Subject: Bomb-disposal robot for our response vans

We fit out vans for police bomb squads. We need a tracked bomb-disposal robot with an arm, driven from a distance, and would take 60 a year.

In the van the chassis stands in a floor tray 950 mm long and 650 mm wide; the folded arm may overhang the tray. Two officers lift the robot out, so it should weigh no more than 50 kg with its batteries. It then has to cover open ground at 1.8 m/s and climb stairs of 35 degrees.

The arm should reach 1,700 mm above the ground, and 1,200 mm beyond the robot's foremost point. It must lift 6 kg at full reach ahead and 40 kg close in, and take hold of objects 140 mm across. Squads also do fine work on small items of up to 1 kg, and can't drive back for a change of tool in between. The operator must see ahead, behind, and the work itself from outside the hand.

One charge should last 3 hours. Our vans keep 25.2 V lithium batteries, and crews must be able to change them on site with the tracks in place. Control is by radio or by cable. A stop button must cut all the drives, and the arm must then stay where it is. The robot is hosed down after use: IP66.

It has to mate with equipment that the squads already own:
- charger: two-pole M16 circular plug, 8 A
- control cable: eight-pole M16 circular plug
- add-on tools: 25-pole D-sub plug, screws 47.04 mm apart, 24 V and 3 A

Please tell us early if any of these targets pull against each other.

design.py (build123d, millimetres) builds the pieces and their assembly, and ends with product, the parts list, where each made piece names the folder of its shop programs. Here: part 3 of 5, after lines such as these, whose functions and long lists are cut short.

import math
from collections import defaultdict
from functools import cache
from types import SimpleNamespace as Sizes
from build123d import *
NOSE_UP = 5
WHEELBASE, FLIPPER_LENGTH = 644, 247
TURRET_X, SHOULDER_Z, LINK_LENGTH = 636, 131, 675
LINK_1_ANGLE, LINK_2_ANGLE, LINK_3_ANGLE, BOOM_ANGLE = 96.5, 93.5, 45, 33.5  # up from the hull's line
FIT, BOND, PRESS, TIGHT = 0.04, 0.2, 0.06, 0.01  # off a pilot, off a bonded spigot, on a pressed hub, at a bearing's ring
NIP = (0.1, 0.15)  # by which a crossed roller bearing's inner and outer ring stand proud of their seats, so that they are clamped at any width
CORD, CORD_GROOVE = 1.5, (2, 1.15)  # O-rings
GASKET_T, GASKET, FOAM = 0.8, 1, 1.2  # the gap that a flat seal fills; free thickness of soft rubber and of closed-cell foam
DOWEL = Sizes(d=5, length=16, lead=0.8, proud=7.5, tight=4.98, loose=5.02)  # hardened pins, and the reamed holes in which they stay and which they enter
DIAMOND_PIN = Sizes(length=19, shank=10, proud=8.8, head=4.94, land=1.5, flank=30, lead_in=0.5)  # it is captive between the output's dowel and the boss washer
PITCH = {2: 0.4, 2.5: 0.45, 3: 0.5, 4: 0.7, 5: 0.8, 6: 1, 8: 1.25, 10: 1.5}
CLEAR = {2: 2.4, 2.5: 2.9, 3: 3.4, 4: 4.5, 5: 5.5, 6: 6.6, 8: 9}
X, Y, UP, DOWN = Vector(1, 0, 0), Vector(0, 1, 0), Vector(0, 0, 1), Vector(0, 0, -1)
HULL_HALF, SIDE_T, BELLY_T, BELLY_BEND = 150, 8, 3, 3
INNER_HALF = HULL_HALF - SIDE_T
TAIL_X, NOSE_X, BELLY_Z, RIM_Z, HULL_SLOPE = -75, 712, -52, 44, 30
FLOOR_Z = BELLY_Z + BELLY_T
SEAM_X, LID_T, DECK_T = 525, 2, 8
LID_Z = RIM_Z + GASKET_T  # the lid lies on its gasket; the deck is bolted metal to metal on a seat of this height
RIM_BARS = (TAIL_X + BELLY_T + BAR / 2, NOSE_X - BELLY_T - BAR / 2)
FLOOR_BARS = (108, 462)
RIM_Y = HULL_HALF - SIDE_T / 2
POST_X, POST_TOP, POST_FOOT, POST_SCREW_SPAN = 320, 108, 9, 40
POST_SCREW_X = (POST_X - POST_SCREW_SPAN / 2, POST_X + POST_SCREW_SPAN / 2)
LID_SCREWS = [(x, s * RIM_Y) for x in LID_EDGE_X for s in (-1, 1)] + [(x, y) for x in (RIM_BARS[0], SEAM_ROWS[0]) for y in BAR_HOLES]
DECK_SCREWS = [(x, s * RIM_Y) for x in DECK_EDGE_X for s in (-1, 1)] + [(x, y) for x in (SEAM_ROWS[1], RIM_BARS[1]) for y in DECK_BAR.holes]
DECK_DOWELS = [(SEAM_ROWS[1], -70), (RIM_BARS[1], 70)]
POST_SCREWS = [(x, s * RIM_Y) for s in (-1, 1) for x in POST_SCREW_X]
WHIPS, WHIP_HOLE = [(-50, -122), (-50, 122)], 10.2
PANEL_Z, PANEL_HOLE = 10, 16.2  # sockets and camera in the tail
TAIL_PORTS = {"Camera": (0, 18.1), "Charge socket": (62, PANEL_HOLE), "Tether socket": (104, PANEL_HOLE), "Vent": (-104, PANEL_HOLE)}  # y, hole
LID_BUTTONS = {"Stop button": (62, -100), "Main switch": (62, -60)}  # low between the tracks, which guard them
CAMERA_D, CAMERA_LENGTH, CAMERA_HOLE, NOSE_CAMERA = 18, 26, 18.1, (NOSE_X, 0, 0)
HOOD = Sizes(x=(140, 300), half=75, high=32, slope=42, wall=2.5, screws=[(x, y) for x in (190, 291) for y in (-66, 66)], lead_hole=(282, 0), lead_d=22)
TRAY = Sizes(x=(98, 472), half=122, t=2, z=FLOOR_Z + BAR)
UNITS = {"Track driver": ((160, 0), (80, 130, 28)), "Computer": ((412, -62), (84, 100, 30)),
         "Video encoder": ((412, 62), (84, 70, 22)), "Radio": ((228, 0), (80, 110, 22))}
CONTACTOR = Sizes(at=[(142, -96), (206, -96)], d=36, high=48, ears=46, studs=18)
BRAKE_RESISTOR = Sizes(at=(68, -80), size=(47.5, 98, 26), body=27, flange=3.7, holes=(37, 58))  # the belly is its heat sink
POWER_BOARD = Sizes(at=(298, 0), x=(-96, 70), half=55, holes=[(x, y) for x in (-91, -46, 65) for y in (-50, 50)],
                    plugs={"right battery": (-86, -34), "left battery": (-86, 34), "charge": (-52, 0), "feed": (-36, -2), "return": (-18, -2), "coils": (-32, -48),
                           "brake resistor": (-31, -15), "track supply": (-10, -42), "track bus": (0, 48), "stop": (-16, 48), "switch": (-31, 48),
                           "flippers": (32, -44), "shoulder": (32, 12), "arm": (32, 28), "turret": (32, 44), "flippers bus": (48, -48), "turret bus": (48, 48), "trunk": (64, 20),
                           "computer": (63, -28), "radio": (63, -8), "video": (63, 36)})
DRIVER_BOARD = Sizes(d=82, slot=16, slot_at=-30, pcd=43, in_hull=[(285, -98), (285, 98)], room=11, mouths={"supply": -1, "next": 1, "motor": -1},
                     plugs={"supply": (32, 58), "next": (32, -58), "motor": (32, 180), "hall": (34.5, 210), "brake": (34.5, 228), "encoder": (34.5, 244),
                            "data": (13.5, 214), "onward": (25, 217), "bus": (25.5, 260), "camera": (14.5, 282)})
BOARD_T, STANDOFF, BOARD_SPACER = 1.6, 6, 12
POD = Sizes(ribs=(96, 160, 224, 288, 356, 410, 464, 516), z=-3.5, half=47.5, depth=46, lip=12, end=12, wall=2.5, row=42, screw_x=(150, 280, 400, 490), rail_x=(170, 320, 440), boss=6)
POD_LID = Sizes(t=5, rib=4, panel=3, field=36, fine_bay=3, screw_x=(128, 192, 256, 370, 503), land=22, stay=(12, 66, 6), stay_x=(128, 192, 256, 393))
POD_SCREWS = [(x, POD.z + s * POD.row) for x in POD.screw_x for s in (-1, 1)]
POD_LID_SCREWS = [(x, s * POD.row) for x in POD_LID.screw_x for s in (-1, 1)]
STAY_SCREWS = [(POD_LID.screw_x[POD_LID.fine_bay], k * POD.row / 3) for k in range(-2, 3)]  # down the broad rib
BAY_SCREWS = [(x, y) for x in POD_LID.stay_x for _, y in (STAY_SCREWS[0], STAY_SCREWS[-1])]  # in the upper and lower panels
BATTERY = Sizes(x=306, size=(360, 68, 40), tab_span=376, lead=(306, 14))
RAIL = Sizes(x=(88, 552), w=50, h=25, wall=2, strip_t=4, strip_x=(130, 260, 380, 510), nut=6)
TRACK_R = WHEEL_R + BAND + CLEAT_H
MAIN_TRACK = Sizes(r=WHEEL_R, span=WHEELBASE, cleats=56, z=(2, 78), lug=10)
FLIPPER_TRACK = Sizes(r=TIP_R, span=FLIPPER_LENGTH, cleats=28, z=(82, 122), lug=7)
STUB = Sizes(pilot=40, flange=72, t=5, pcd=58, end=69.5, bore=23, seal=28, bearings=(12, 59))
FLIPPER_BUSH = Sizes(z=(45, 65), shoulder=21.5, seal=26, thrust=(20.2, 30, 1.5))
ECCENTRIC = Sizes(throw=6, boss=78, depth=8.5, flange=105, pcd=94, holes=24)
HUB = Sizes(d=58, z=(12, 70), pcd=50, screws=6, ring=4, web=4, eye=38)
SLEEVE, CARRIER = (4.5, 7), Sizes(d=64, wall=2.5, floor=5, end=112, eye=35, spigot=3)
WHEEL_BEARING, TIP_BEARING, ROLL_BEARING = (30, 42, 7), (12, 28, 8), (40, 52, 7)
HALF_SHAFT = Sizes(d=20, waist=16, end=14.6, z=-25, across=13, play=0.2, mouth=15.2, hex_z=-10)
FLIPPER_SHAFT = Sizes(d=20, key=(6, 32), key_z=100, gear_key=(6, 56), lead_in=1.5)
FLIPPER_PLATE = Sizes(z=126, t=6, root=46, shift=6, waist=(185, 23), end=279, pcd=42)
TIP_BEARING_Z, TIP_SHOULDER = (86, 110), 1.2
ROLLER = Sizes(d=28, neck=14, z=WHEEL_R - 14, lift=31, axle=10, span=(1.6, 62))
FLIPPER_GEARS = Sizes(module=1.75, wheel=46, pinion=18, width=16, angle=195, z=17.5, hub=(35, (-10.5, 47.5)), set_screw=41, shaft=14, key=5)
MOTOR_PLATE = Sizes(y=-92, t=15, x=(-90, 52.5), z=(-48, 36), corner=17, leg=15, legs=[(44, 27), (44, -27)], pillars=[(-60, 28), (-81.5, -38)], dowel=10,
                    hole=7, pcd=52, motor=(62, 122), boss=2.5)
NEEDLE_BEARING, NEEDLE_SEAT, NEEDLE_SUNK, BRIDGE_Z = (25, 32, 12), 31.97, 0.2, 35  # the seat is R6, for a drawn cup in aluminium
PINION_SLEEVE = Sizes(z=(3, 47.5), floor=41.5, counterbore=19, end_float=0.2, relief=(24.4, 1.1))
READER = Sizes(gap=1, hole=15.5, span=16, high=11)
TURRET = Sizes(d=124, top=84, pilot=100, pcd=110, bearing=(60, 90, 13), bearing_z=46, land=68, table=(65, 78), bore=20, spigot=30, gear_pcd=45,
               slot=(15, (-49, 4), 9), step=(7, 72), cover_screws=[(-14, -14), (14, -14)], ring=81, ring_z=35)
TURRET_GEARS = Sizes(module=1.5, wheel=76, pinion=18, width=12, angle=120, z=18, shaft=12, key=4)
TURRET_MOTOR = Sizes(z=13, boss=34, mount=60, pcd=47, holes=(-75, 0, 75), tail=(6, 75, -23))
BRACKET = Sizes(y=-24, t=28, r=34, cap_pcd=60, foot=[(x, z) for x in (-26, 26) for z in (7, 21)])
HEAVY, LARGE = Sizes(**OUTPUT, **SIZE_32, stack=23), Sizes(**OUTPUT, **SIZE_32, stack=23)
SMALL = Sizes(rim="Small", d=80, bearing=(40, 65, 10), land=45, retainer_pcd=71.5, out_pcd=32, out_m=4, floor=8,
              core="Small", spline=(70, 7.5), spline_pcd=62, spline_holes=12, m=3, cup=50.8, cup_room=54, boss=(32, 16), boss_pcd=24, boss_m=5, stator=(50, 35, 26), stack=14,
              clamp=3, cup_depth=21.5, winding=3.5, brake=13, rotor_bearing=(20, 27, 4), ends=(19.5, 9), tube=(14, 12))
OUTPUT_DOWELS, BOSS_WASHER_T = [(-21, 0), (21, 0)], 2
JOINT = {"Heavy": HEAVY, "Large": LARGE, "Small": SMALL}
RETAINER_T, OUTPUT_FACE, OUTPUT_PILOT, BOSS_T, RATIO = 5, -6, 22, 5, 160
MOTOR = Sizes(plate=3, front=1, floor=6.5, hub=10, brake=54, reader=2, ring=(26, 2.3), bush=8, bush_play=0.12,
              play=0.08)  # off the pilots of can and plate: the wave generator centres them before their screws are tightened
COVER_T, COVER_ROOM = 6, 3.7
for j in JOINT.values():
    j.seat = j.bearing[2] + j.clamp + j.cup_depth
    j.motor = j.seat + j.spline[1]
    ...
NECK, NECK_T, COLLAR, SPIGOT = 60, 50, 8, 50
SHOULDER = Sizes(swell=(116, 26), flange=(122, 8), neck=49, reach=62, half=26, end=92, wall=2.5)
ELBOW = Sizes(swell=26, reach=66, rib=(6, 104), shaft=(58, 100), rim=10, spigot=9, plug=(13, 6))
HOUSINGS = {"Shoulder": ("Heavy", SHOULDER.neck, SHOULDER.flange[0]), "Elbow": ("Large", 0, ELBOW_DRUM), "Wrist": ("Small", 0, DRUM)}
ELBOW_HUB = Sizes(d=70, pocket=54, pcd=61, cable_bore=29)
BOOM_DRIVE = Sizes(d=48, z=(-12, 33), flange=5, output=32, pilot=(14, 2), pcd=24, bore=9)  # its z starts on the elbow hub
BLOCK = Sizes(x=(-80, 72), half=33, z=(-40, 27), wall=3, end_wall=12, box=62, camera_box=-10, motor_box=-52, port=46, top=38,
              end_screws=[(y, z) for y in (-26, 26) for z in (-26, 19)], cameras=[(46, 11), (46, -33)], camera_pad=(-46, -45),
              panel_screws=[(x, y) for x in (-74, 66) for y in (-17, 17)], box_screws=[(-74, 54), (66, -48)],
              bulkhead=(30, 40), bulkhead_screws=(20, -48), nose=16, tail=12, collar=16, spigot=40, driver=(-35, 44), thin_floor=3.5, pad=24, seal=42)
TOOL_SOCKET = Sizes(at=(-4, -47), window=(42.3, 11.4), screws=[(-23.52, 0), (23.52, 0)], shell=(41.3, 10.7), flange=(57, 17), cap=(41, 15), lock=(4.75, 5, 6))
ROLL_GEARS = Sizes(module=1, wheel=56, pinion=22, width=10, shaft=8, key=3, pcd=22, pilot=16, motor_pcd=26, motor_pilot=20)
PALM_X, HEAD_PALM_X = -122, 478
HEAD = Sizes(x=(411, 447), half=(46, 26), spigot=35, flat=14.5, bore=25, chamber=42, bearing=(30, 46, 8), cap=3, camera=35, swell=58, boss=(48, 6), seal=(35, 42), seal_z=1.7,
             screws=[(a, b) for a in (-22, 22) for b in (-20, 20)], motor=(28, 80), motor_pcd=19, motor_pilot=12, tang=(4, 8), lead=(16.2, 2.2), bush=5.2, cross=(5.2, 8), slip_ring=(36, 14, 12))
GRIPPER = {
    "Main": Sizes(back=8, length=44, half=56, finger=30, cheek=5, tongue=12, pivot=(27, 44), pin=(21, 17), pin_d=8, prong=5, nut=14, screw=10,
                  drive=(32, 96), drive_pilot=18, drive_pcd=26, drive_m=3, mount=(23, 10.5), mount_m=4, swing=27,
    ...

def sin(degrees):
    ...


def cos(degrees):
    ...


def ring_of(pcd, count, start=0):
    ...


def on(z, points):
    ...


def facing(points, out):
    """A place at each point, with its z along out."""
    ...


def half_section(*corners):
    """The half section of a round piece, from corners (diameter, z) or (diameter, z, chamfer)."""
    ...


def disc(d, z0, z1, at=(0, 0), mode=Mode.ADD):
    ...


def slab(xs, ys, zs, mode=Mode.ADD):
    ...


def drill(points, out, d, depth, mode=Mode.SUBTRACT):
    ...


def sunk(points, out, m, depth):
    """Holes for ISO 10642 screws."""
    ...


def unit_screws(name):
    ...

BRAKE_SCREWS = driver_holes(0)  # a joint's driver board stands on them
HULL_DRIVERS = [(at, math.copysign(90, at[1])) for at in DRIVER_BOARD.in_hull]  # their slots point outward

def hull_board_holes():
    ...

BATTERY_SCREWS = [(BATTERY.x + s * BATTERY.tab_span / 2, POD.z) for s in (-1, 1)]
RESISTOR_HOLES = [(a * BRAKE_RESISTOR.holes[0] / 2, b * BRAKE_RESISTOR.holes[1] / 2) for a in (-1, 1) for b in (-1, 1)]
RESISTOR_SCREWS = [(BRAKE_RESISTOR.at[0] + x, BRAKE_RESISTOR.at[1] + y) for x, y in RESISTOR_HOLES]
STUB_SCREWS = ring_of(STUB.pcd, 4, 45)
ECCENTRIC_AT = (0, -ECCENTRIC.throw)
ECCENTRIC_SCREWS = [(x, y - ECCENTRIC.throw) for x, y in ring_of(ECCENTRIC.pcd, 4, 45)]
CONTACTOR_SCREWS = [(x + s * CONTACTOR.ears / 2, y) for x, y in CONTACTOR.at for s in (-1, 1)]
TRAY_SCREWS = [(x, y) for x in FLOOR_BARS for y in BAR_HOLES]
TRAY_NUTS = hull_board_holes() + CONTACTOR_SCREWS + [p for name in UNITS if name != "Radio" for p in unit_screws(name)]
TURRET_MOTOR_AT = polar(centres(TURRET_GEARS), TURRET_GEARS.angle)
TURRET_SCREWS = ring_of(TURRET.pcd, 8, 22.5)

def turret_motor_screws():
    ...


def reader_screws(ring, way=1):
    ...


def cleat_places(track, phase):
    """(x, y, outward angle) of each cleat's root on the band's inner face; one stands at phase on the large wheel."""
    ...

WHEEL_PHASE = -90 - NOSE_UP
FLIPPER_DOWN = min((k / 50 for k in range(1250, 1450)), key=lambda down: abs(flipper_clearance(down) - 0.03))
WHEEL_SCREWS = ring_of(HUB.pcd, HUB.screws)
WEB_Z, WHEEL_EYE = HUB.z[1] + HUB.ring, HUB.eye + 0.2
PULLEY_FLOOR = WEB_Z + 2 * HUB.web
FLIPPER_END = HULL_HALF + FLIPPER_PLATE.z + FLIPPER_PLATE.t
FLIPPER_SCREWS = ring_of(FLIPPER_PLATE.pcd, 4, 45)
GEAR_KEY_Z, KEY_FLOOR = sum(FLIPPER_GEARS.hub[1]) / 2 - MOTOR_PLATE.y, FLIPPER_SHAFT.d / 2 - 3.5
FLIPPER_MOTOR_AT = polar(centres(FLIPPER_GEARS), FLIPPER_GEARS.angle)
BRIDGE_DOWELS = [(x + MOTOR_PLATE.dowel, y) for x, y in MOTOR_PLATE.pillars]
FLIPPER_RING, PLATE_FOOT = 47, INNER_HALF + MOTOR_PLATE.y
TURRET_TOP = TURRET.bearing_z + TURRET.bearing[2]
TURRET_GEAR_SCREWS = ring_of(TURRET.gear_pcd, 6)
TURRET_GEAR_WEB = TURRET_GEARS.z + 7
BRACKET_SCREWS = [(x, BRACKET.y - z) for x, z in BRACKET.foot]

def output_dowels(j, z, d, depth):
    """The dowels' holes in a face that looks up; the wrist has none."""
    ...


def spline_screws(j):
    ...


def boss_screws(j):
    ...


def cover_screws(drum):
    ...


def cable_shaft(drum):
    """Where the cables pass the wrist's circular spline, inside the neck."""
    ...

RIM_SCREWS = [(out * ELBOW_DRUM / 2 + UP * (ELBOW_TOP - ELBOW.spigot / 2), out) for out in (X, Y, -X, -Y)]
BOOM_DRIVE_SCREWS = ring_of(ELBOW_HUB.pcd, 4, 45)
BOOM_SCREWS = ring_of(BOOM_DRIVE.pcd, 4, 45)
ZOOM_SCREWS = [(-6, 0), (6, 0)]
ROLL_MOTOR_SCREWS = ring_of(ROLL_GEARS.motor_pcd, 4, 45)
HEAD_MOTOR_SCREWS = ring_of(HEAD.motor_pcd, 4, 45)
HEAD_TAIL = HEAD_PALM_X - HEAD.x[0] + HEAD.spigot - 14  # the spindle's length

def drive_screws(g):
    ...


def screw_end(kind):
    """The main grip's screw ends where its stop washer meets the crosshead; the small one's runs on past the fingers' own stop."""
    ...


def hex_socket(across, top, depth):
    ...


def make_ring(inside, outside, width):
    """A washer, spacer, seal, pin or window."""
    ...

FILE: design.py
@cache
def make_diamond_pin():
    """A dowel's shank under a head that is relieved to two lands, which face along y."""
    p = DIAMOND_PIN
    tip = (math.sqrt(p.head ** 2 - p.land ** 2) + p.land * cos(p.flank) / sin(p.flank)) / 2
    with BuildPart() as pin:
        revolve(half_section((0, 0), (DOWEL.d - 2 * DOWEL.lead * math.tan(math.radians(15)), 0), (DOWEL.d, DOWEL.lead), (DOWEL.d, p.shank), (p.head, p.shank),
                             (p.head, p.length, p.lead_in), (0, p.length)), Axis.Z)
        with BuildSketch(Plane.XY.offset(p.shank)):
            Circle(DOWEL.d)
            Polygon(*[(a * tip * sin(p.flank) / cos(p.flank), b * tip) for a, b in ((1, 0), (0, 1), (-1, 0), (0, -1))], mode=Mode.SUBTRACT)
        extrude(amount=p.length - p.shank, mode=Mode.SUBTRACT)
    return pin.part


def make_tube_bush(j):
    """Pressing it in takes a third of its play."""
    return make_ring(j.tube[0] + MOTOR.bush_play, j.tube[0] + 2 + FIT, MOTOR.bush)


@cache
def make_circlip(d):
    groove, outside, thick = {12: (11.5, 15.7, 1), 30: (28.6, 35.6, 1.5)}[d]
    with BuildPart() as clip:
        revolve(half_section((groove, 0), (outside, 0), (outside, thick), (groove, thick)), Axis.Z, 335)
    return clip.part


@cache
def make_key(width, length):
    """x runs out from the shaft, z along it."""
    with BuildPart() as key:
        with BuildSketch(Plane.YZ):
            SlotOverall(length, width, rotation=90)
        extrude(amount=width)
    return key.part


@cache
def make_standoff(length):
    """Clamps brake and encoder, and carries the driver board; z = 0 is its shoulder."""
    with BuildPart() as standoff:
        with BuildSketch():
            RegularPolygon(5.5 / 2, 6, major_radius=False)
        extrude(amount=STANDOFF)
        disc(3, -length, 0)
        drill([(0, 0, STANDOFF)], UP, 3, STANDOFF - 1)
    return standoff.part


@cache
def make_grommet():
    d = HOOD.lead_d
    with BuildPart() as grommet:
        revolve(half_section((d - 4, -1.5, 0.5), (d + 3, -1.5, 0.5), (d + 3, 0), (d, 0), (d, LID_T), (d + 3, LID_T), (d + 3, LID_T + 1.5, 0.5), (d - 4, LID_T + 1.5, 0.5)), Axis.Z)
    return grommet.part


# ---------------------------------------------------------------- bought drives
def tapped(points, m, depth, way=-1, start=0):
    return [{"male": False, "d": m, "pitch": PITCH[m], "from": [x, y, start], "to": [x, y, start + way * depth]} for x, y in points]


def gear_motor_case(d, length, boss, shaft, holes, m, gearbox):
    """z = 0 is the mounting face; gearbox, motor, and the cap over brake and encoder lie behind it."""
    cap = -length + 0.18 * length
    revolve(half_section((0, -length), (d - 3, -length, 1), (d - 3, cap), (d - 1.5, cap), (d - 1.5, -gearbox), (d, -gearbox, 0.4), (d, 0, 0.4), (boss[0], 0), (*boss, 0.3), (0, boss[1])), Axis.Z)
    drill([(0, 0, boss[1])], UP, shaft + 0.1, boss[1] + gearbox / 2 + 0.05)
    drill(on(0, holes), UP, m, 2.4 * m)


@cache
def make_track_motor_case():
    with BuildPart() as case:
        gear_motor_case(72, 128, (STUB.pilot - FIT, 2.5), 24, STUB_SCREWS, 5, 50)
    return case.part


@cache
def make_track_motor_output():
    with BuildPart() as sleeve:
        disc(24, -25, 2.5)
        hex_socket(HALF_SHAFT.across, 2.5, 24)
        drill([(0, 0, 2.5)], UP, HALF_SHAFT.mouth, 5)
    return sleeve.part


def keyed_output(gears, collar, start, inside, m, end=None, fit=0.02):
    """A gear motor's shaft with its key, and the thread for the pinion's end screw."""
    end = end or start + gears.width + 2
    revolve(half_section((0, -inside), (collar, -inside), (collar, start), (gears.shaft - fit, start), (gears.shaft - fit, end, 0.4), (0, end)), Axis.Z)
    slab((0, gears.shaft / 2 + gears.key / 2 - 0.5), (0.01 - gears.key / 2, gears.key / 2 - 0.01), (start + 1, end - 1))
    drill([(0, 0, end)], UP, m, 2.4 * m)


FLIPPER_MOTOR_END = PINION_SLEEVE.floor + PINION_SLEEVE.end_float

TURRET_PINION_Z = TURRET_GEARS.z - TURRET_MOTOR.z - 1
ROLL_PINION_Z = BLOCK.bulkhead[1] - BLOCK.bulkhead[0] + 0.5


@cache
def make_flipper_motor_case():
    with BuildPart() as case:
        gear_motor_case(*MOTOR_PLATE.motor, (NEEDLE_SEAT - FIT, MOTOR_PLATE.boss), 18, ring_of(MOTOR_PLATE.pcd, 4), 5, 66)
    return case.part


@cache
def make_flipper_motor_output():
    with BuildPart() as shaft:
        keyed_output(FLIPPER_GEARS, 18, PINION_SLEEVE.z[0], 33, 6, FLIPPER_MOTOR_END, fit=0.06)
    return shaft.part


@cache
def make_turret_motor_case():
    """A worm box with a flat motor on its left."""
    with BuildPart() as case:
        with BuildSketch():
            RectangleRounded(58, 58, 8)
        extrude(amount=-46)
        disc(TURRET_MOTOR.boss - FIT, 0, 3)
        drill([TURRET_MOTOR.tail], Y, 44, 47, Mode.ADD)
        drill([(0, 0, 3)], UP, 15.1, 33.05)
        drill([(x - TURRET_MOTOR_AT[0], y - TURRET_MOTOR_AT[1], 0) for x, y in turret_motor_screws()], UP, 5, 12)
    return case.part


@cache
def make_turret_motor_output():
    with BuildPart() as shaft:
        keyed_output(TURRET_GEARS, 15, TURRET_PINION_Z, 30, 5)
    return shaft.part


@cache
def make_roll_motor_case():
    with BuildPart() as case:
        gear_motor_case(32, 76, (ROLL_GEARS.motor_pilot - FIT, 2), 10, ROLL_MOTOR_SCREWS, 3, 38)
    return case.part


@cache
def make_roll_motor_output():
    with BuildPart() as shaft:
        keyed_output(ROLL_GEARS, 10, ROLL_PINION_Z, 19, 3)
    return shaft.part


@cache
def make_head_motor_case():
    with BuildPart() as case:
        gear_motor_case(*HEAD.motor, (HEAD.motor_pilot - FIT, 2), 8, HEAD_MOTOR_SCREWS, 2.5, 36)
    return case.part


@cache
def make_head_motor_output():
    start = HEAD_PALM_X - HEAD_TAIL - HEAD.x[0] + HEAD.spigot
    with BuildPart() as shaft:
        disc(8, -18, start - 0.5)
        disc(8, start - 0.5, start + HEAD.tang[1] - 0.5)
        for side in (-1, 1):
            slab((-4, 4), (side * HEAD.tang[0] / 2, side * 4), (start - 0.5, start + HEAD.tang[1]), Mode.SUBTRACT)
    return shaft.part


@cache
def make_boom_drive_case():
    d, (back, face), pilot = BOOM_DRIVE.d, BOOM_DRIVE.z, ELBOW_HUB.pocket - FIT
    with BuildPart() as case:
        revolve(half_section((BOOM_DRIVE.bore + 3, back), (d, back, 1), (d, -3), (pilot, -3, 0.5), (pilot, 0), (ELBOW_HUB.d, 0), (ELBOW_HUB.d, BOOM_DRIVE.flange, 0.3), (d, BOOM_DRIVE.flange),
                             (d, face - 1, 1), (BOOM_DRIVE.output + 0.1, face - 1), (BOOM_DRIVE.output + 0.1, face - 10), (BOOM_DRIVE.bore + 3, face - 10)), Axis.Z)
        sunk(on(BOOM_DRIVE.flange, BOOM_DRIVE_SCREWS), UP, 4, BOOM_DRIVE.flange)
    return case.part


@cache
def make_boom_drive_output():
    (back, face), (pilot, high), eye = BOOM_DRIVE.z, BOOM_DRIVE.pilot, BOOM_DRIVE.bore
    with BuildPart() as output:
        revolve(half_section((eye, back), (eye + 2.9, back), (eye + 2.9, face - 9.95), (BOOM_DRIVE.output, face - 9.95), (BOOM_DRIVE.output, face, 0.3), (pilot - FIT, face),
                             (pilot - FIT, face + high, 0.4), (eye, face + high, 0.5)), Axis.Z)
        drill(on(face, BOOM_SCREWS), UP, 3, 7.2)
    return output.part


@cache
def make_grip_drive_case(kind):
    g = GRIPPER[kind]
    with BuildPart() as case:
        gear_motor_case(*g.drive, (g.drive_pilot - FIT, 3), g.screw, drive_screws(g), g.drive_m, g.drive[1] / 2)
    return case.part


@cache
def make_grip_screw(kind):
    g = GRIPPER[kind]
    with BuildPart() as screw:
        revolve(half_section((0, -g.drive[1] / 4), (g.screw, -g.drive[1] / 4), (g.screw, screw_end(kind), 0.8), (0, screw_end(kind))), Axis.Z)
        if kind == "Main":
            drill([(0, 0, screw_end(kind))], UP, 5, 12)
    return screw.part


@cache
def make_circular_spline(size):
    j = JOINT[size]
    with BuildPart() as ring:
        revolve(half_section((j.cup + 0.1, j.seat), (j.spline[0], j.seat, 0.6), (j.spline[0], j.motor, 0.6), (j.cup + 0.1, j.motor)), Axis.Z)
        drill(on(j.motor, spline_screws(j)), UP, CLEAR[j.m], j.spline[1])
    return ring.part


@cache
def make_flexspline(size):
    j = JOINT[size]
    low, (boss, eye), rim = j.seat - j.cup_depth, j.boss, j.motor - 0.5
    with BuildPart() as cup:
        revolve(half_section((eye, low), (boss, low), (boss, low + 1), (j.cup - 1, low + 1, 2), (j.cup - 1, j.seat - 1), (j.cup, j.seat), (j.cup, rim), (j.cup - 2.4, rim),
                             (j.cup - 2.4, low + 1.7, 1.7), (boss, low + 1.7), (boss, low + BOSS_T), (eye, low + BOSS_T)), Axis.Z)
        drill(on(low + BOSS_T, boss_screws(j)), UP, CLEAR[j.boss_m], BOSS_T)
        output_dowels(j, low + BOSS_T, DOWEL.loose, BOSS_T)
    return cup.part


@cache
def make_wave_generator(size):
    j = JOINT[size]
    top, race, (eye, flat) = j.motor - 0.3, j.cup - 2.5, j.ends
    with BuildPart() as plug:
        revolve(half_section((eye, j.seat), (race, j.seat, 0.4), (race, top), (race - 3, top), (race - 3, top - 2), (race - 11, top - 2), (race - 11, top), (eye, top, 0.3)), Axis.Z)
        slab((flat + 0.02, eye / 2 + 1), (-4.5, 4.5), (j.seat, top - 0.3))
    return plug.part


# Frameless motors, brakes and encoders; z is the motor's.
@cache
def make_stator(size):
    j = JOINT[size]
    (outside, inside, _), (start, end), turns = j.stator, j.iron, j.winding
    with BuildPart() as stator:
        revolve(half_section((inside, start), (inside + 2, start), (inside + 2, start - turns, 1), (outside - 4, start - turns, 1), (outside - 4, start), (outside - FIT, start),
                             (outside - FIT, end), (outside - 4, end), (outside - 4, end + turns, 1), (inside + 2, end + turns, 1), (inside + 2, end), (inside, end)), Axis.Z)
    return stator.part


@cache
def make_rotor(size):
    (_, gap, eye), (start, end) = JOINT[size].stator, JOINT[size].iron
    with BuildPart() as rotor:
        revolve(half_section((eye, start), (gap - 1.2, start), (gap - 1.2, end), (eye, end)), Axis.Z)
    return rotor.part


@cache
def make_brake_body(size):
    """Coil, springs, armature and the plate behind the lining; z starts on its mounting face."""
    d, length, eye = MOTOR.brake, JOINT[size].brake, JOINT[size].ends[0] + 6
    with BuildPart() as brake:
        revolve(half_section((eye, 0), (d, 0), (d, 1), (d - 3, 1), (d - 3, 3.6), (d, 3.6), (d, length, 0.5), (eye, length), (eye, 3.6), (39, 3.6), (39, 1), (eye, 1)), Axis.Z)
        drill(on(length, BRAKE_SCREWS), UP, CLEAR[3], length)
    return brake.part


@cache
def make_brake_disc(size):
    eye, flat = JOINT[size].ends
    with BuildPart() as brake:
        revolve(half_section((eye, 1.1), (38, 1.1), (38, 3.5), (eye + 5, 3.5), (eye + 5, 9), (eye, 9)), Axis.Z)
        slab((flat + 0.02, eye / 2 + 1), (-4.5, 4.5), (1.1, 9))
    return brake.part


@cache
def make_joint_reader():
    eye, d = MOTOR.ring[0] + 1, MOTOR.brake - 2
    with BuildPart() as reader:
        revolve(half_section((eye, 0), (d, 0), (d, MOTOR.reader), (eye, MOTOR.reader)), Axis.Z)
        drill(on(MOTOR.reader, BRAKE_SCREWS), UP, CLEAR[3], MOTOR.reader)
    return reader.part


@cache
def make_reader():
    """The reading head of the flippers' and the turret's encoder; x runs out from its nose, z up from its foot."""
    with BuildPart() as reader:
        slab((0, 22), (-12, 12), (4, READER.high))
        slab((11, 22), (-12, 12), (0, 4))
        drill([(READER.hole, s * READER.span / 2, READER.high) for s in (-1, 1)], UP, CLEAR[3], READER.high)
    return reader.part


# ---------------------------------------------------------------- bought electrics
@cache
def make_unit(name):
    """A cased unit on a base plate, with a row of sockets on top."""
    (x, y), (length, width, high) = UNITS[name]
    with BuildPart() as unit:
        slab((x - length / 2, x + length / 2), (y - width / 2, y + width / 2), (0, 3))
        slab((x - length / 2, x + length / 2), (y - width / 2 + 10, y + width / 2 - 10), (3, high - 6))
        with Locations((x, y, high - 3)), GridLocations(0, (width - 20) / 4, 1, 4):
            Box(10, 9, 6)
        drill(on(3, unit_screws(name)), UP, CLEAR[3], 3)
    return unit.part


@cache
def make_contactor():
    c = CONTACTOR
    with BuildPart() as contactor:
        with BuildSketch():
            SlotCenterToCenter(c.ears, 10)
        extrude(amount=3)
        revolve(half_section((0, 0), (c.d, 0), (c.d, c.high - 8, 1), (0, c.high - 8)), Axis.Z)
        drill([(s * c.studs / 2, 0, c.high) for s in (-1, 1)], UP, 9, 8, Mode.ADD)  # the terminals, in their boots
        drill([(s * c.ears / 2, 0, 3) for s in (-1, 1)], UP, CLEAR[3], 3)
    return contactor.part


@cache
def make_brake_resistor():
    r = BRAKE_RESISTOR
    with BuildPart() as resistor:
        for wide, high in ((r.size[0], r.flange), (r.body, r.size[2])):
            Box(wide, r.size[1], high, align=(Align.CENTER, Align.CENTER, Align.MIN))
        drill(on(r.flange, RESISTOR_HOLES), UP, 4.4, r.flange)
    return resistor.part


@cache
def make_battery():
    """Its plug's lead is long enough to be drawn out through the hull side with it."""
    (length, high, thick), tabs = BATTERY.size, BATTERY.tab_span / 2
    with BuildPart() as pack:
        with BuildSketch():
            RectangleRounded(length, high - 2, 6)
        extrude(amount=thick)
        slab((-tabs - 7, tabs + 7), (-10, 10), (0, 3))
        disc(18, -SIDE_T - 4, 0, (BATTERY.lead[0] - BATTERY.x, BATTERY.lead[1] - POD.z))  # its plug
        drill([(s * tabs, 0, 3) for s in (-1, 1)], UP, CLEAR[4], 3)
    return pack.part


@cache
def make_camera():
    """A sealed bullet camera; z = 0 is the back of its bezel."""
    with BuildPart() as camera:
        revolve(half_section((0, -CAMERA_LENGTH), (CAMERA_D, -CAMERA_LENGTH, 0.5), (CAMERA_D, 0), (21, 0), (21, 3, 0.8), (13, 3), (11, 1.5), (0, 1.5)), Axis.Z)
    return camera.part


@cache
def make_zoom_camera():
    with BuildPart() as camera:
        revolve(half_section((0, 0), (32, 0, 0.5), (32, 58), (30, 58), (30, 88, 1), (20, 88), (18, 86), (0, 86)), Axis.Z)
        drill(on(0, ZOOM_SCREWS), DOWN, 3, 7)
    return camera.part


@cache
def make_panel_part(kind):
    """A 16 mm panel part; z = 0 is the panel's face."""
    front = {"stop": [(20, 0), (20, 3), (14, 3), (14, 7), (29, 7), (29, 14, 3), (0, 14)], "switch": [(21, 0), (21, 4, 1), (12, 4), (12, 7, 1), (0, 7)],
             "socket": [(22, 0), (22, 3), (18, 3), (18, 13, 1), (0, 13)], "vent": [(21, 0), (21, 7, 1.5), (0, 7)]}[kind]
    with BuildPart() as part:
        revolve(half_section((0, -25), (14, -25), (14, -11), (16, -11), (16, 0), *front), Axis.Z)
    return part.part


@cache
def make_tool_socket():
    """For the quick-change tools, under its rubber cap; z = 0 is the panel's face."""
    s = TOOL_SOCKET
    with BuildPart() as socket:
        for size, amount in ((s.flange, 2), (s.cap, 6), (s.shell, -9)):
            with BuildSketch():
                RectangleRounded(*size, 3.2)
            extrude(amount=amount)
        drill(on(2, s.screws), UP, CLEAR[3], 2)
    return socket.part


@cache
def make_screw_lock():
    """Holds the tool socket, and takes a screw of the tool's plug; z = 0 is its shoulder."""
    across, high, length = TOOL_SOCKET.lock
    with BuildPart() as lock:
        with BuildSketch():
            RegularPolygon(across / 2, 6, major_radius=False)
        extrude(amount=high)
        disc(3, -length, 0)
        drill([(0, 0, high)], UP, 2.845, high - 1)
    return lock.part


@cache
def make_whip():
    with BuildPart() as whip:
        revolve(half_section((0, -11), (10, -11, 0.5), (10, 0), (19, 0), (19, 12, 2), (14, 12), (14, 134, 1), (10, 138), (8, 330), (5, 334), (4, 424), (7, 426), (7, 432, 1.5), (0, 432)), Axis.Z)
    return whip.part


@cache
def make_potted_unit(size):
    with BuildPart() as unit:
        Box(*size, align=(Align.CENTER, Align.CENTER, Align.MIN))
    return unit.part


# ---------------------------------------------------------------- where everything sits, in the order in which it is fitted
def toward(side):
    """Turns z to the left (1) or to the right (-1), and keeps x."""
    return Rot(-90 * side, 0, 0)


def turned(angle):
    return Rot(0, 0, angle)


def at_z(z):
    return Pos(0, 0, z)


OVER = Rot(180, 0, 0)
HULL = at_z(TRACK_R) * Rot(0, -NOSE_UP, 0)
TURRET_AXIS = HULL * Pos(TURRET_X, 0, 0)
LINK_1 = TURRET_AXIS * at_z(SHOULDER_Z) * Rot(0, -LINK_1_ANGLE, 0)
LINK_2 = LINK_1 * Pos(LINK_LENGTH, 0, 0) * Rot(0, LINK_1_ANGLE - LINK_2_ANGLE, 0)
LINK_3 = LINK_2 * Pos(LINK_LENGTH, 0, 0) * Rot(0, LINK_2_ANGLE - LINK_3_ANGLE, 0)
SHOULDER_Y = BRACKET.y - OUTPUT_FACE
ELBOW_HUB_Y = SHOULDER_Y + SHOULDER.neck
ELBOW_Y = ELBOW_HUB_Y + OUTPUT_FACE
WRIST_Y = ELBOW_Y - NECK_T
FRAME = {"Shoulder": LINK_1 * Pos(0, SHOULDER_Y, 0) * toward(1), "Elbow": LINK_2 * Pos(0, ELBOW_Y, 0) * toward(-1),
         "Wrist": LINK_2 * Pos(LINK_LENGTH, WRIST_Y, 0) * Rot(0, 180, 0) * toward(1)}
BRACKET_AT = TURRET_AXIS * Pos(0, BRACKET.y, SHOULDER_Z) * toward(-1)
ELBOW_HUB_AT = LINK_1 * Pos(LINK_LENGTH, ELBOW_HUB_Y, 0) * Rot(0, 180, 0) * toward(1)
BOOM_AT = LINK_1 * Pos(LINK_LENGTH, ELBOW_HUB_Y + NECK_T, 0) * Rot(0, LINK_1_ANGLE - BOOM_ANGLE, 0) * toward(1)
BLOCK_AT = LINK_3 * Pos(0, WRIST_Y + OUTPUT_FACE + BLOCK.z[0], 0) * toward(-1)
FORWARD, BACKWARD = (Plane((0, 0, 0), x_dir=Y, z_dir=way).location for way in (X, -X))  # z along a link
HEAD_AT = BLOCK_AT * Pos(HEAD.x[0], 0, 0) * FORWARD
PALM_AT = {"Main": BLOCK_AT * Pos(PALM_X, 0, 0) * Rot(0, 180, 0), "Small": BLOCK_AT * Pos(HEAD_PALM_X, 0, 0) * Rot(90, 0, 0)}
FRONT_AXLE = HULL * Pos(WHEELBASE, 0, 0) * toward(-1)
FLIPPERS = FRONT_AXLE * turned(-FLIPPER_DOWN)
SIDES = {"right": -1, "left": 1}
CARRIERS = {"Shoulder": "upper arm", "Elbow": "forearm", "Wrist": "forearm"}  # the link on which each joint's housing sits

places, bodies, joins, named = defaultdict(list), defaultdict(list, hull=[]), [], {}


def point(frame, *local):
    return [round(v, 3) for v in (frame * Pos(*local or (0, 0, 0))).position]


def direction(frame, way=UP):
    return [round(v, 6) for v in (frame * Pos(way)).position - frame.position]


def copy_of(piece, body, place):
    places[piece].append(place)
    bodies[body].append(f"{piece}-{len(places[piece])}")
    return bodies[body][-1]


class Bench:
    """A list of assembly steps. A way is given in the frame of the piece that is put."""

    def __init__(self):
        self.steps = []

    def step(self, copies, frame, way, travel):
        if isinstance(way, list):
            self.steps.append({"put": copies, "path": [direction(frame, move) for move in way]})
        else:
            self.steps.append({"put": copies, "from": direction(frame, way), "travel": travel})

    def put(self, piece, body, place, way=UP, travel=120, **joined):
        copy = copy_of(piece, body, place)
        self.step([copy], place, way, travel)
        joins.extend([copy, other, kind] for kind, others in joined.items() for other in ([others] if isinstance(others, str) else others))
        return copy

    def unit(self, parts, way=UP, travel=120):
        """The fixed and the moving part of a bought unit: (piece, body, place) each."""
        copies = [copy_of(*part) for part in parts]
        self.step(copies, parts[0][2], way, travel)
        return copies

    def many(self, piece, body, frame, points, out=UP, travel=40):
        copies = [copy_of(piece, body, frame * place) for place in facing(points, out)]
        self.step(copies, frame, out, travel)
        return copies

    def screws(self, size, body, frame, points, out=UP):
        kind, thread = size.split()
        return self.many(f"{kind} screw {thread}", body, frame, points, out, float(thread.split("x")[1]) + 10)

    def dowels(self, body, frame, points, piece, out=UP, kind="Dowel 5x16", sizes=DOWEL):
        """Presses them into that piece, where its face has these points."""
        tips = [tuple(Vector(point) - out * (sizes.length - sizes.proud)) for point in points]
        join("press", *[(pin, piece) for pin in self.many(kind, body, frame, tips, out)])

    def bearing(self, name, inner, outer, place, way, travel=60):
        return self.unit([(f"{name} inner ring", inner, place), (f"{name} outer ring", outer, place)], way, travel)

    def group(self, name, other, frame, way=UP, travel=150):
        self.steps.append({"group": name, "steps": other.steps})
        self.step([f"@{name}"], frame, way, travel)


def join(kind, *pairs):
    joins.extend([a, b, kind] for a, b in pairs)


def sealant(piece, *others):
    """Flanges, and screws that pass into a sealed room, are wetted with a sealant that parts with hand tools. It is listed as glue"""
    join("glue", *[(other, piece) for other in others])


def squeezed(thickness):
    """Sets a flat seal of that free thickness in the middle of its gap."""
    return at_z((GASKET_T - thickness) / 2)


def meshed(gears, line, wheel=0):
    """The pinion's angle when the wheel stands at that angle, and the pinion lies in the direction line."""
    return line + 180 + 180 / gears.pinion + (line - wheel) * gears.wheel / gears.pinion


def fit_pinion(bench, name, body, place, gears, m):
    bench_place = place * at_z(gears.width + 2)
    named[name] = bench.put(name, body, place, travel=40)
    bench.put(f"Washer M{m}", body, bench_place, travel=20)
    bench.screws({5: "Button M5x10", 3: "Button M3x6"}[m], body, bench_place, [(0, 0, WASHERS[m][2])])


WASHERS = {3: (3.2, 12, 0.8), 5: (5.3, 15, 1), 6: (6.4, 18, 1.6), 8: (8.4, 24, 2)}
STOP_WASHER, PLAIN_WASHER, WHEEL_WASHER = (5.3, 15, 2), (6.4, 12, 1.6), (4.3, 9, 0.8)


def fit_o_ring(bench, name, body, face):
    bench.put(f"{name} O-ring", body, face * at_z(CORD_GROOVE[1] - CORD / 2), DOWN, 30)


def axle(x, side):
    return HULL * Pos(x, side * HULL_HALF, 0) * toward(side)


def fit_panel_part(bench, name, face, thickness):
    bench.put("Panel seal", "hull", face * squeezed(GASKET), travel=20)
    bench.put(name, "hull", face * at_z(GASKET_T))
    bench.put("Panel nut", "hull", face * at_z(-thickness) * OVER, travel=30)


def sockets_up(z, slot=0):
    """A driver board that lies on z, with its slot at that angle; its other parts hang below it."""
    return at_z(z + BOARD_T) * turned(slot) * OVER * turned(-DRIVER_BOARD.slot_at)


def build_hull(shop):
    """The weldment (TIG), with cameras, sockets and the tray of electronics."""
    belly = shop.put("Belly", "hull", HULL)
    sides = [shop.put(piece, "hull", HULL * Pos(0, y, 0) * toward(-1), way, 40, weld=belly) for piece, y, way in (("Drive side", -INNER_HALF, UP), ("Hull side", HULL_HALF, DOWN))]
    for x in FLOOR_BARS:
        shop.put("Cross bar", "hull", HULL * Pos(x, 0, TRAY.z), weld=belly)
    shop.put("Cross bar", "hull", HULL * Pos(RIM_BARS[0], 0, RIM_Z), weld=sides + [belly])
    named["deck bars"] = [shop.put("Seam bar", "hull", HULL * Pos(SEAM_X, 0, LID_Z), weld=sides), shop.put("Nose bar", "hull", HULL * Pos(RIM_BARS[1], 0, LID_Z), weld=sides + [belly])]
    for at, bar in zip(DECK_DOWELS, named["deck bars"]):
        shop.dowels("hull", HULL, on(LID_Z, [at]), bar)
    named["right side"], named["left side"] = sides
    sealant(belly, shop.put("Camera", "hull", HULL * facing([NOSE_CAMERA], X)[0]))
    for name, (y, _) in TAIL_PORTS.items():
        place = HULL * facing([(TAIL_X, y, PANEL_Z)], -X)[0]
        if name == "Camera":
            sealant(belly, shop.put(name, "hull", place))
        else:
            fit_panel_part(shop, name, place, BELLY_T)
    shop.put("Brake resistor", "hull", HULL * Pos(*BRAKE_RESISTOR.at, FLOOR_Z))
    sealant(belly, *shop.screws("Sunk M4x12", "hull", HULL, on(BELLY_Z, RESISTOR_SCREWS), DOWN))
    shop.many("Nut M4", "hull", HULL, on(FLOOR_Z + BRAKE_RESISTOR.flange, RESISTOR_SCREWS))
    tray, top = Bench(), HULL * at_z(TRAY.z + TRAY.t)
    sheet = tray.put("Tray", "hull", HULL * at_z(TRAY.z))
    join("press", *[(nut, sheet) for nut in tray.many("Clinch nut", "hull", HULL, on(TRAY.z, TRAY_NUTS), DOWN)])
    for name in ("Track driver", "Computer", "Video encoder"):
        tray.put(name, "hull", top)
        tray.screws("Cap M3x8", "hull", top, on(3, unit_screws(name)))
    tray.many("Contactor", "hull", top, on(0, CONTACTOR.at))
    tray.screws("Cap M3x8", "hull", top, on(3, CONTACTOR_SCREWS))
    tray.many("Board spacer", "hull", top, on(0, hull_board_holes()))
    tray.put("Power board", "hull", top * Pos(*POWER_BOARD.at, BOARD_SPACER))
    for at, angle in HULL_DRIVERS:
        tray.put("Driver board", "hull", top * Pos(*at, 0) * sockets_up(BOARD_SPACER, angle), DOWN)
    tray.screws("Button M3x20", "hull", top, on(BOARD_SPACER + BOARD_T, hull_board_holes()))
    shop.group("electronics", tray, HULL)
    shop.screws("Button M4x10", "hull", top, on(0, TRAY_SCREWS[2:]) + on(0, TRAY_SCREWS[:2]))


def fit_needle_bearing(bench, seat, place, way):
    cup, _ = bench.unit([("Needle bearing cup", "hull", place), ("Needle bearing needles", "flipper pinion", place)], way, 60)
    join("press", (cup, seat))


def build_flipper_drive(shop):
    drive, bridge, plate, gear = Bench(), Bench(), FRONT_AXLE * at_z(-MOTOR_PLATE.y), FLIPPERS * at_z(-MOTOR_PLATE.y)
    motor, reader = plate * Pos(*FLIPPER_MOTOR_AT, 0), plate * OVER
    pinion = motor * turned(meshed(FLIPPER_GEARS, FLIPPER_GEARS.angle, -FLIPPER_DOWN))
    wall = drive.put("Flipper motor plate", "hull", plate)
    drive.dowels("hull", plate, on(BRIDGE_Z, BRIDGE_DOWELS), wall)
    drive.put("Short bush", "hull", plate * at_z(MOTOR_PLATE.t), press=wall)
    fit_needle_bearing(drive, wall, motor * at_z(MOTOR_PLATE.t - NEEDLE_SUNK - NEEDLE_BEARING[2]), UP)
    named["flipper motor"] = drive.unit([("Flipper motor case", "hull", motor), ("Flipper motor output", "flipper pinion", pinion)], DOWN)
    drive.screws("Sunk M5x25", "hull", motor, on(MOTOR_PLATE.t, ring_of(MOTOR_PLATE.pcd, 4)))
    named["Flipper pinion"] = drive.put("Flipper pinion", "flipper pinion", pinion, travel=60)
    drive.put("Washer M6", "flipper pinion", pinion * at_z(FLIPPER_MOTOR_END), travel=20)
    drive.screws("Button M6x12", "flipper pinion", pinion, [(0, 0, FLIPPER_MOTOR_END + WASHERS[6][2])])
    named["Flipper gear"] = drive.put("Flipper gear", "flippers", gear)
    _, ring = drive.unit([("Flipper encoder reader", "hull", reader * Pos(FLIPPER_RING / 2 + READER.gap, 0, 0)), ("Flipper encoder ring", "flippers", reader * at_z(4.5))], travel=140)
    join("glue", (ring, named["Flipper gear"]))
    drive.screws("Cap M3x16", "hull", reader, on(READER.high, reader_screws(FLIPPER_RING)))
    top = bridge.put("Pinion bridge", "hull", plate)
    fit_needle_bearing(bridge, top, motor * at_z(BRIDGE_Z + NEEDLE_SUNK), DOWN)
    drive.group("pinion bridge", bridge, plate)
    shop.group("flipper drive", drive, HULL)
    outside = FRONT_AXLE * at_z(HULL_HALF)
    sealant(named["right side"], wall, top, *shop.many("Plain washer M6", "hull", outside, on(0, MOTOR_PLATE.legs + MOTOR_PLATE.pillars)))
    shop.screws("Cap M6x20", "hull", outside, on(PLAIN_WASHER[2], MOTOR_PLATE.legs))
    shop.screws("Cap M6x35", "hull", outside, on(PLAIN_WASHER[2], MOTOR_PLATE.pillars))
    shaft = Bench()
    shaft.put("Flipper shaft", "flippers", FLIPPERS)
    for angle in (0, 180):
        shaft.put("Key 6x56", "flippers", FLIPPERS * turned(angle) * Pos(KEY_FLOOR, 0, GEAR_KEY_Z), X, 20)
    shop.group("flipper shaft", shaft, FLIPPERS, UP, 2 * FLIPPER_END)
    shop.screws("Set M6x8", "flippers", gear, [(0, FLIPPER_SHAFT.d / 2 + 8, FLIPPER_GEARS.set_screw)], Y)


def build_axles(shop):
    for name, side in SIDES.items():
        rear = axle(0, side) * turned(90 + 90 * side)
        motor = rear * at_z(-ECCENTRIC.depth)
        output = axle(0, side) * at_z(-ECCENTRIC.depth) * turned(side * -WHEEL_PHASE)
        named[f"{name} motor"] = shop.unit([("Track motor case", "hull", motor), ("Track motor output", f"{name} rear wheel", output)], [DOWN * 4, Y * 130])
        for x, piece, place in ((0, "Drive stub", rear), (WHEELBASE, "Stub axle", axle(WHEELBASE, side))):
            stub = Bench()
            named[name, x] = stub.put(piece, "hull", place)
            fit_o_ring(stub, *(("Stub", "hull", place) if x else ("Eccentric", "hull", place * Pos(*ECCENTRIC_AT, 0))))
            stub.put("Axle seal", "hull", place * OVER, UP, press=named[name, x])
            if x:
                stub.put("Long bush", "hull", place * at_z(FLIPPER_BUSH.z[0]), press=named[name, x])
                stub.put("Flipper seal", "hull", place * at_z(FLIPPER_BUSH.z[1] + 4) * OVER, DOWN, press=named[name, x])
            shop.group(f"{name} stub {x}", stub, place, UP, 160)
            sealant(named[name, x], *shop.screws("Cap M5x12" if x else "Cap M5x25", "hull", place, on(STUB.t, STUB_SCREWS)))
        sealant(named[name, 0], *shop.screws("Cap M5x12", "hull", rear, on(STUB.t, ECCENTRIC_SCREWS)))


def lay_track(shop, kind, body, place):
    """A track comes endless, with its ply moulded in; its wheels are laid in it and pushed onto their hubs with it."""
    track, ply = copy_of(f"{kind} track", body, place), copy_of(f"{kind} cord ply", body, place)
    join("overmould", (track, ply))
    shop.steps += [{"put": [copy], "in_place": "wound"} for copy in (ply, track)]
    return track


def fit_sleeves(bench, body, place, wheel):
    join("press", *[(sleeve, wheel) for sleeve in bench.many("Wheel sleeve", body, place, on(0, WHEEL_SCREWS), UP, 60)])

def build_running_gear(shop):
    for name, side in SIDES.items():
        wall = HULL * Pos(0, side * HULL_HALF, 0) * toward(-1)
        out = UP * -side
        shop.put(f"{name.title()} pod", "hull", wall, out, glue=named[f"{name} side"])  # on flange sealant
        shop.screws("Cap M4x50", "hull", wall, on(-side * (POD.depth - 4.2), POD_SCREWS), out)
        middle = side * (HULL_HALF + sum(MAIN_TRACK.z) / 2)
        rail = HULL * Pos(0, middle, POD.z - POD.half - RAIL.h)
        section = shop.put("Rail", "hull", rail, DOWN)
        join("crimp", *[(nut, section) for nut in shop.many("Rivet nut", "hull", rail, [(x, 0, 0) for x in RAIL.strip_x], DOWN)])
        shop.many("Cap screw M4x10", "hull", rail, [(x, 0, RAIL.h - RAIL.wall) for x in POD.rail_x], DOWN, 50)
        shop.put("Wear strip", "hull", rail * at_z(-RAIL.strip_t), DOWN)
        shop.screws("Sunk M4x16", "hull", rail, [(x, 0, -RAIL.strip_t) for x in RAIL.strip_x], DOWN)
        shop.put("Roller post", "hull", HULL * Pos(POST_X, side * RIM_Y + SIDE_T / 2, LID_Z + LID_T) * toward(-1), Y)
        shop.screws("Cap M4x20", "hull", HULL, [(x, side * RIM_Y, LID_Z + LID_T + POST_FOOT) for x in POST_SCREW_X])
        roller, pin = Bench(), axle(POST_X, side) * Pos(0, -side * ROLLER.z, 0)
        roller.put("Roller", f"{name} roller", pin)
        roller.put("Roller axle", "hull", pin)
        roller.put("Plain washer M6", "hull", pin, DOWN, 20)
        shop.group(f"{name} roller", roller, pin)
        shop.put("Plain washer M6", "hull", pin * at_z(-SIDE_T) * OVER, travel=20)
        shop.screws("Button M6x20", "hull", pin, [(0, 0, -SIDE_T - ROLLER.span[0])], DOWN)
        for x, end in ((0, "rear"), (WHEELBASE, "front")):
            body, place, hub = f"{name} {end} wheel", axle(x, side) * turned(side * -WHEEL_PHASE), Bench()
            shell = hub.put("Wheel hub", body, place)
            for z, way in zip(STUB.bearings, (DOWN, UP)):
                inner, outer = hub.bearing("Wheel bearing", "hull", body, place * at_z(z), way)
                join("press", (inner, named[name, x]), (outer, shell))
            shop.group(f"{body} hub", hub, place)
            shop.put("Circlip 30", "hull", place * at_z(STUB.bearings[1] + WHEEL_BEARING[2]), snap=named[name, x])
            if x:
                shop.put("Wheel spacer", body, place * at_z(HUB.z[1]))
            else:
                half = Bench()
                shaft = half.put("Half shaft", body, place)
                half.put("Axle plug", body, place * at_z(WEB_Z), press=shaft)
                shop.group(f"{name} half shaft", half, place)
            wheel = Bench()
            named[body] = wheel.put("Wheel", body, place)
            fit_sleeves(wheel, body, place * at_z(WEB_Z), named[body])
            shop.group(body, wheel, place)
            if x:
                pulley = Bench()
                named[f"{name} pulley"] = pulley.put("Flipper pulley", body, place)
                fit_sleeves(pulley, body, place * at_z(WEB_Z + HUB.web), named[f"{name} pulley"])
                pulley.put("Pulley carrier", body, place, press=named[f"{name} pulley"])
                shop.group(f"{name} pulley", pulley, place)
                shop.screws("Cap M4x25", body, place, on(PULLEY_FLOOR + CARRIER.floor, WHEEL_SCREWS))
            else:
                shop.many("Plain washer M4", body, place, on(WEB_Z + HUB.web, WHEEL_SCREWS))
                shop.screws("Button M4x16", body, place, on(WEB_Z + HUB.web + WHEEL_WASHER[2], WHEEL_SCREWS))
        named[f"{name} track"] = lay_track(shop, "Main", "hull", HULL * Pos(0, middle, 0) * toward(-1))
        build_flipper(shop, name, side)
        fit_battery(shop, name, side)


def fit_battery(shop, name, side):
    """Pack and lid go in from the side, between the track's runs."""
    wall = axle(0, side) * Pos(0, -side * POD.z, 0)
    shop.put("Battery", "hull", HULL * Pos(BATTERY.x, side * HULL_HALF, POD.z) * toward(-1) * Rot(0, 90 + 90 * side, 0))
    shop.screws("Button M4x10", "hull", wall, [(x, 0, 3) for x, _ in BATTERY_SCREWS])
    lid, face = Bench(), wall * at_z(POD.depth)
    top = face * at_z(GASKET_T + POD_LID.t)
    plate = lid.put("Pod lid", "hull", face * at_z(GASKET_T))
    lid.put("Pod gasket", "hull", face * at_z(GASKET_T - FOAM), DOWN, glue=plate)
    lid.many("Limiter ring", "hull", face, on(GASKET_T, POD_LID_SCREWS), DOWN, 20)
    for x in (STAY_SCREWS[0][0], *POD_LID.stay_x):
        lid.put("Pack stay", "hull", face * Pos(x, 0, GASKET_T - POD_LID.stay[2]), DOWN)
    sealant(plate, *lid.screws("Button M4x10", "hull", top, on(0, STAY_SCREWS)), *lid.screws("Button M4x8", "hull", top, on(-POD_LID.panel, BAY_SCREWS)))
    shop.group(f"{name} pod lid", lid, face)
    shop.screws("Button M4x12", "hull", top, on(0, POD_LID_SCREWS))


def build_flipper(shop, name, side):
    arm, tip, body = axle(WHEELBASE, side) * turned(side * FLIPPER_DOWN), Bench(), f"{name} tip wheel"
    key = arm * Pos(KEY_FLOOR, 0, FLIPPER_SHAFT.key_z)
    shop.put("Thrust washer", "flippers", arm * at_z(STUB.end + 0.5))
    shop.put("Key 6x32", "flippers", key, [X * 5, UP * 80])
    shop.put("Flipper hub", "flippers", arm)
    shop.put("Flipper plate", "flippers", arm * at_z(FLIPPER_PLATE.z))
    face = FLIPPER_PLATE.z + FLIPPER_PLATE.t
    shop.screws("Cap M6x14", "flippers", arm, on(face, FLIPPER_SCREWS))
    shop.put("Washer M8", "flippers", arm * at_z(face))
    shop.screws("Cap M8x16", "flippers", arm, [(0, 0, face + WASHERS[8][2])])
    nearest = min(cleat_places(FLIPPER_TRACK, WHEEL_PHASE + FLIPPER_DOWN), key=lambda cleat: -cleat[0])[2]
    end = arm * Pos(FLIPPER_LENGTH, 0, 0)
    # The axle stands on its head while one bearing, the wheel and the other bearing are pressed on; a split anvil backs the first one's outer ring, and the drift bears on both rings.
    bearing = lambda z: tip.bearing("Tip bearing", "flippers", body, end * at_z(z), DOWN)
    pin = tip.put("Tip axle", "flippers", end * at_z(FLIPPER_PLATE.z) * OVER)
    outboard = bearing(TIP_BEARING_Z[1])
    named[body] = tip.put("Tip wheel", body, end * turned(-side * nearest), DOWN)
    for inner, outer in (outboard, bearing(TIP_BEARING_Z[0])):
        join("press", (inner, pin), (outer, named[body]))
    tip.put("Circlip 12", "flippers", end * at_z(TIP_BEARING_Z[0]) * OVER, snap=pin)
    shop.group(f"{name} tip", tip, end, X)
    shop.screws("Bright M8x16", "flippers", end, [(0, 0, face)])
    middle = side * (HULL_HALF + sum(FLIPPER_TRACK.z) / 2)
    named[f"{name} flipper track"] = lay_track(shop, "Flipper", "flippers", FLIPPERS * at_z(-middle))


def build_decks(shop):
    table, t = Bench(), TURRET_AXIS
    spindle = table.put("Turntable", "turret", t)
    named["Shoulder bracket"] = bracket = table.put("Shoulder bracket", "turret", BRACKET_AT, Y)
    table.screws("Cap M6x16", "turret", t, on(TURRET.table[0] + 6.5, BRACKET_SCREWS), DOWN)
    sealant(spindle, bracket, table.put("Slot cover", "turret", t * at_z(TURRET.table[1])))
    table.screws("Button M3x8", "turret", t, on(TURRET.table[1] + 2, TURRET.cover_screws))
    deck, top = Bench(), LID_Z + DECK_T
    plate = deck.put("Front deck", "hull", HULL * at_z(LID_Z))
    base = Bench()
    seat = base.put("Turret seat", "hull", t)
    fit_o_ring(base, "Turret", "hull", t * at_z(top))
    deck.group("turret seat", base, t)
    inner, outer = deck.bearing("Turret bearing", "turret", "hull", t * at_z(TURRET.bearing_z), UP)
    join("press", (inner, spindle), (outer, seat))
    ring = deck.put("Turret retainer", "hull", t * at_z(TURRET_TOP))
    sealant(ring, seat, *deck.screws("Sunk M5x20", "hull", t, on(TURRET_TOP + RETAINER_T, TURRET_SCREWS)))
    deck.put("Turret seal", "hull", t * at_z(TURRET_TOP + 0.6), press=ring)
    deck.group("turntable", table, t)
    reader = t * at_z(LID_Z) * turned(180) * OVER
    _, scale = deck.unit([("Turret encoder reader", "hull", reader * Pos(TURRET.ring / 2 + READER.gap, 0, 0)), ("Turret encoder ring", "turret", t * at_z(TURRET.ring_z))])
    deck.screws("Cap M3x16", "hull", reader, on(READER.high, reader_screws(TURRET.ring)))
    named["Turret gear"] = deck.put("Turret gear", "turret", t, DOWN, glue=scale)
    deck.screws("Cap M5x30", "turret", t, on(TURRET_GEAR_WEB, TURRET_GEAR_SCREWS), DOWN)
    drive, motor = Bench(), t * Pos(*TURRET_MOTOR_AT, TURRET_MOTOR.z)
    shaft = motor * turned(meshed(TURRET_GEARS, TURRET_GEARS.angle))
    named["turret motor"] = drive.unit([("Turret motor case", "hull", motor), ("Turret motor output", "turret pinion", shaft)])
    fit_pinion(drive, "Turret pinion", "turret pinion", shaft * at_z(TURRET_PINION_Z), TURRET_GEARS, 5)
    drive.put("Turret motor mount", "hull", motor * turned(TURRET_GEARS.angle))
    deck.group("turret drive", drive, motor, DOWN)
    sealant(plate, *deck.screws("Cap M5x50", "hull", t, on(top, turret_motor_screws())))
    shop.group("front deck", deck, HULL)
    sealant(plate, named["right side"], named["left side"], *named["deck bars"])
    shop.screws("Cap M4x16", "hull", HULL, on(top, DECK_SCREWS))
    shop.put("Lid gasket", "hull", HULL * at_z(RIM_Z) * squeezed(FOAM))
    shop.many("Limiter ring", "hull", HULL, on(RIM_Z, LID_SCREWS + POST_SCREWS))
    lid, top = Bench(), HULL * at_z(LID_Z + LID_T)
    sheet = lid.put("Rear lid", "hull", HULL * at_z(LID_Z))
    join("press", *[(nut, sheet) for nut in lid.many("Clinch nut", "hull", HULL, on(LID_Z, unit_screws("Radio")), DOWN)])
    lid.put("Grommet", "hull", HULL * Pos(*HOOD.lead_hole, LID_Z), travel=20, snap=sheet)
    lid.put("Radio", "hull", top)
    lid.screws("Cap M3x8", "hull", top, on(3, unit_screws("Radio")))
    lid.put("Hood gasket", "hull", top * squeezed(FOAM))
    lid.put("Radio hood", "hull", top * at_z(GASKET_T))
    lid.screws("Tapping 2.9x13", "hull", top, on(-LID_T, HOOD.screws), DOWN)
    lid.many("Whip seal", "hull", top * squeezed(GASKET), on(0, WHIPS))
    lid.many("Whip", "hull", top, on(GASKET_T, WHIPS))
    lid.many("Thin nut M10", "hull", top, on(-LID_T, WHIPS), DOWN)
    for name, at in LID_BUTTONS.items():
        fit_panel_part(lid, name, top * Pos(*at, 0), LID_T)
    shop.group("rear lid", lid, HULL)
    shop.screws("Button M4x10", "hull", top, on(0, LID_SCREWS))


def joint_board(name):
    j = JOINT[HOUSINGS[name][0]]
    return FRAME[name] * sockets_up(j.motor + j.board)


def build_joint(name, case, out, link):
    """One arm joint on its bench: case carries the motor, out the link, whose frame starts on the output face."""
    size, _, drum = HOUSINGS[name]
    j, frame, bench, rotor = JOINT[size], FRAME[name], Bench(), f"{name.lower()} rotor"
    output, motor, width = link * at_z(OUTPUT_FACE) * OVER, frame * at_z(j.motor), j.bearing[2]
    heavy, boss = j.core == "Heavy", width + j.clamp + BOSS_T
    shared = lambda piece: f"Heavy {piece}" if heavy else piece.capitalize()
    housing = bench.put(f"{name} housing", case, frame)
    if j is SMALL:
        bench.put("Cable liner", case, frame * Pos(cable_shaft(drum), 0, NECK_T - 8.5), glue=housing)
    if j is LARGE:
        bench.put("Elbow plug", case, frame * Pos(ELBOW.shaft[0], 0, 0), DOWN, 30, press=housing)
    inner, outer = bench.bearing(f"{j.rim} output bearing", out, case, frame, DOWN)
    ring = bench.put(f"{j.rim} retainer", case, frame * OVER)
    bench.screws("Sunk M3x10", case, frame, on(-RETAINER_T, ring_of(j.retainer_pcd, 8, 22.5)), DOWN)
    bench.put(f"{j.rim} seal", case, frame * OVER * at_z(0.6), press=ring)
    spindle = bench.put(f"{j.core} output spindle", out, output, DOWN)
    join("press", (inner, spindle), (outer, housing))
    sealant(housing, ring)
    if heavy:
        bench.dowels(out, output, on(OUTPUT_FACE, OUTPUT_DOWELS), spindle, DOWN)
        bench.dowels(out, output, on(width - NIP[0], OUTPUT_DOWELS), spindle, UP, "Diamond pin 5x19", DIAMOND_PIN)
    bench.put(f"{j.core} clamp ring", out, output * at_z(width))
    cup = bench.put(f"{j.core} flexspline", out, output)
    if heavy:
        bench.put("Boss washer", out, output * at_z(boss))
    bench.screws("Cap M8x20" if heavy else "Cap M5x16", out, output, on(boss + BOSS_WASHER_T * heavy, boss_screws(j)))
    bench.put(f"{j.core} circular spline", case, frame)
    drive = Bench()
    can = drive.put(f"{j.core} motor can", case, motor)
    back = drive.bearing(shared("rotor bearing"), rotor, case, motor * at_z(j.rear), DOWN)
    named[f"{name} motor"] = stator, magnets = drive.unit([(f"{j.core} stator", case, motor), (f"{j.core} rotor", rotor, motor)], DOWN)
    drive.steps.insert(-1, {"put": [shaft := copy_of(f"{j.core} rotor shaft", rotor, motor)], "from": direction(motor, DOWN), "travel": 80})
    drive.put(shared("tube bush"), rotor, motor * at_z(j.back + MOTOR.hub - MOTOR.bush), press=shaft)
    front = drive.bearing(shared("rotor bearing"), rotor, case, motor * at_z(MOTOR.front), DOWN)
    plate = drive.put(f"{j.core} bearing plate", case, motor, DOWN)
    wave = drive.put(f"{j.core} wave generator", rotor, frame, DOWN, press=shaft)
    _, lining = drive.unit([(f"{j.core} brake body", case, motor * at_z(j.back)), (f"{j.core} brake disc", rotor, motor * at_z(j.back))])
    join("press", (back[0], shaft), (front[0], shaft), (back[1], can), (front[1], plate))
    join("glue", (stator, can), (magnets, shaft), (lining, shaft))
    bench.group(f"{name.lower()} motor", drive, frame)
    bench.screws("Cap M5x30" if heavy else "Cap M3x20", case, motor, on(2 * MOTOR.plate, spline_screws(j)))
    if j is LARGE:
        sealant(housing, bench.put("Elbow rim", case, frame))
        for at, way in RIM_SCREWS:
            sealant(housing, *bench.screws("Flush M3x6", case, frame, [at], way))
    tube = bench.put(f"{j.core} wire tube", out, output, DOWN, 160, glue=spindle)
    face = j.back + j.brake
    _, scale = bench.unit([(shared("joint encoder reader"), case, motor * at_z(face)), (shared("joint encoder ring"), out, motor * at_z(face + 0.2))])
    join("press", (scale, tube))
    bench.many(shared("standoff"), case, motor, on(j.board - STANDOFF, BRAKE_SCREWS))
    bench.put("Driver board", case, joint_board(name), DOWN)
    bench.screws("Button M3x6", case, motor, on(j.board + BOARD_T, BRAKE_SCREWS))
    named[name], named[f"{name} spindle"], named[f"{name} reducer"] = housing, spindle, [wave, cup]
    return bench


def close_joint(shop, name, case):
    """The covers go on when the arm's cables are threaded and plugged. Later the shoulder's comes off with the turret swung aside, clear of the track."""
    size, _, drum = HOUSINGS[name]
    kind, top = "Joint" if name == "Wrist" else name, FRAME[name] * at_z(JOINT[size].length)
    shop.put(f"{kind} gasket", case, top * squeezed(GASKET), travel=40)
    shop.put(f"{kind} cover", case, top * at_z(GASKET_T))
    shop.screws("Button M3x12", case, top, on(GASKET_T + COVER_T, cover_screws(drum)))


def close_joints(shop):
    for name, case in CARRIERS.items():
        close_joint(shop, name, case)
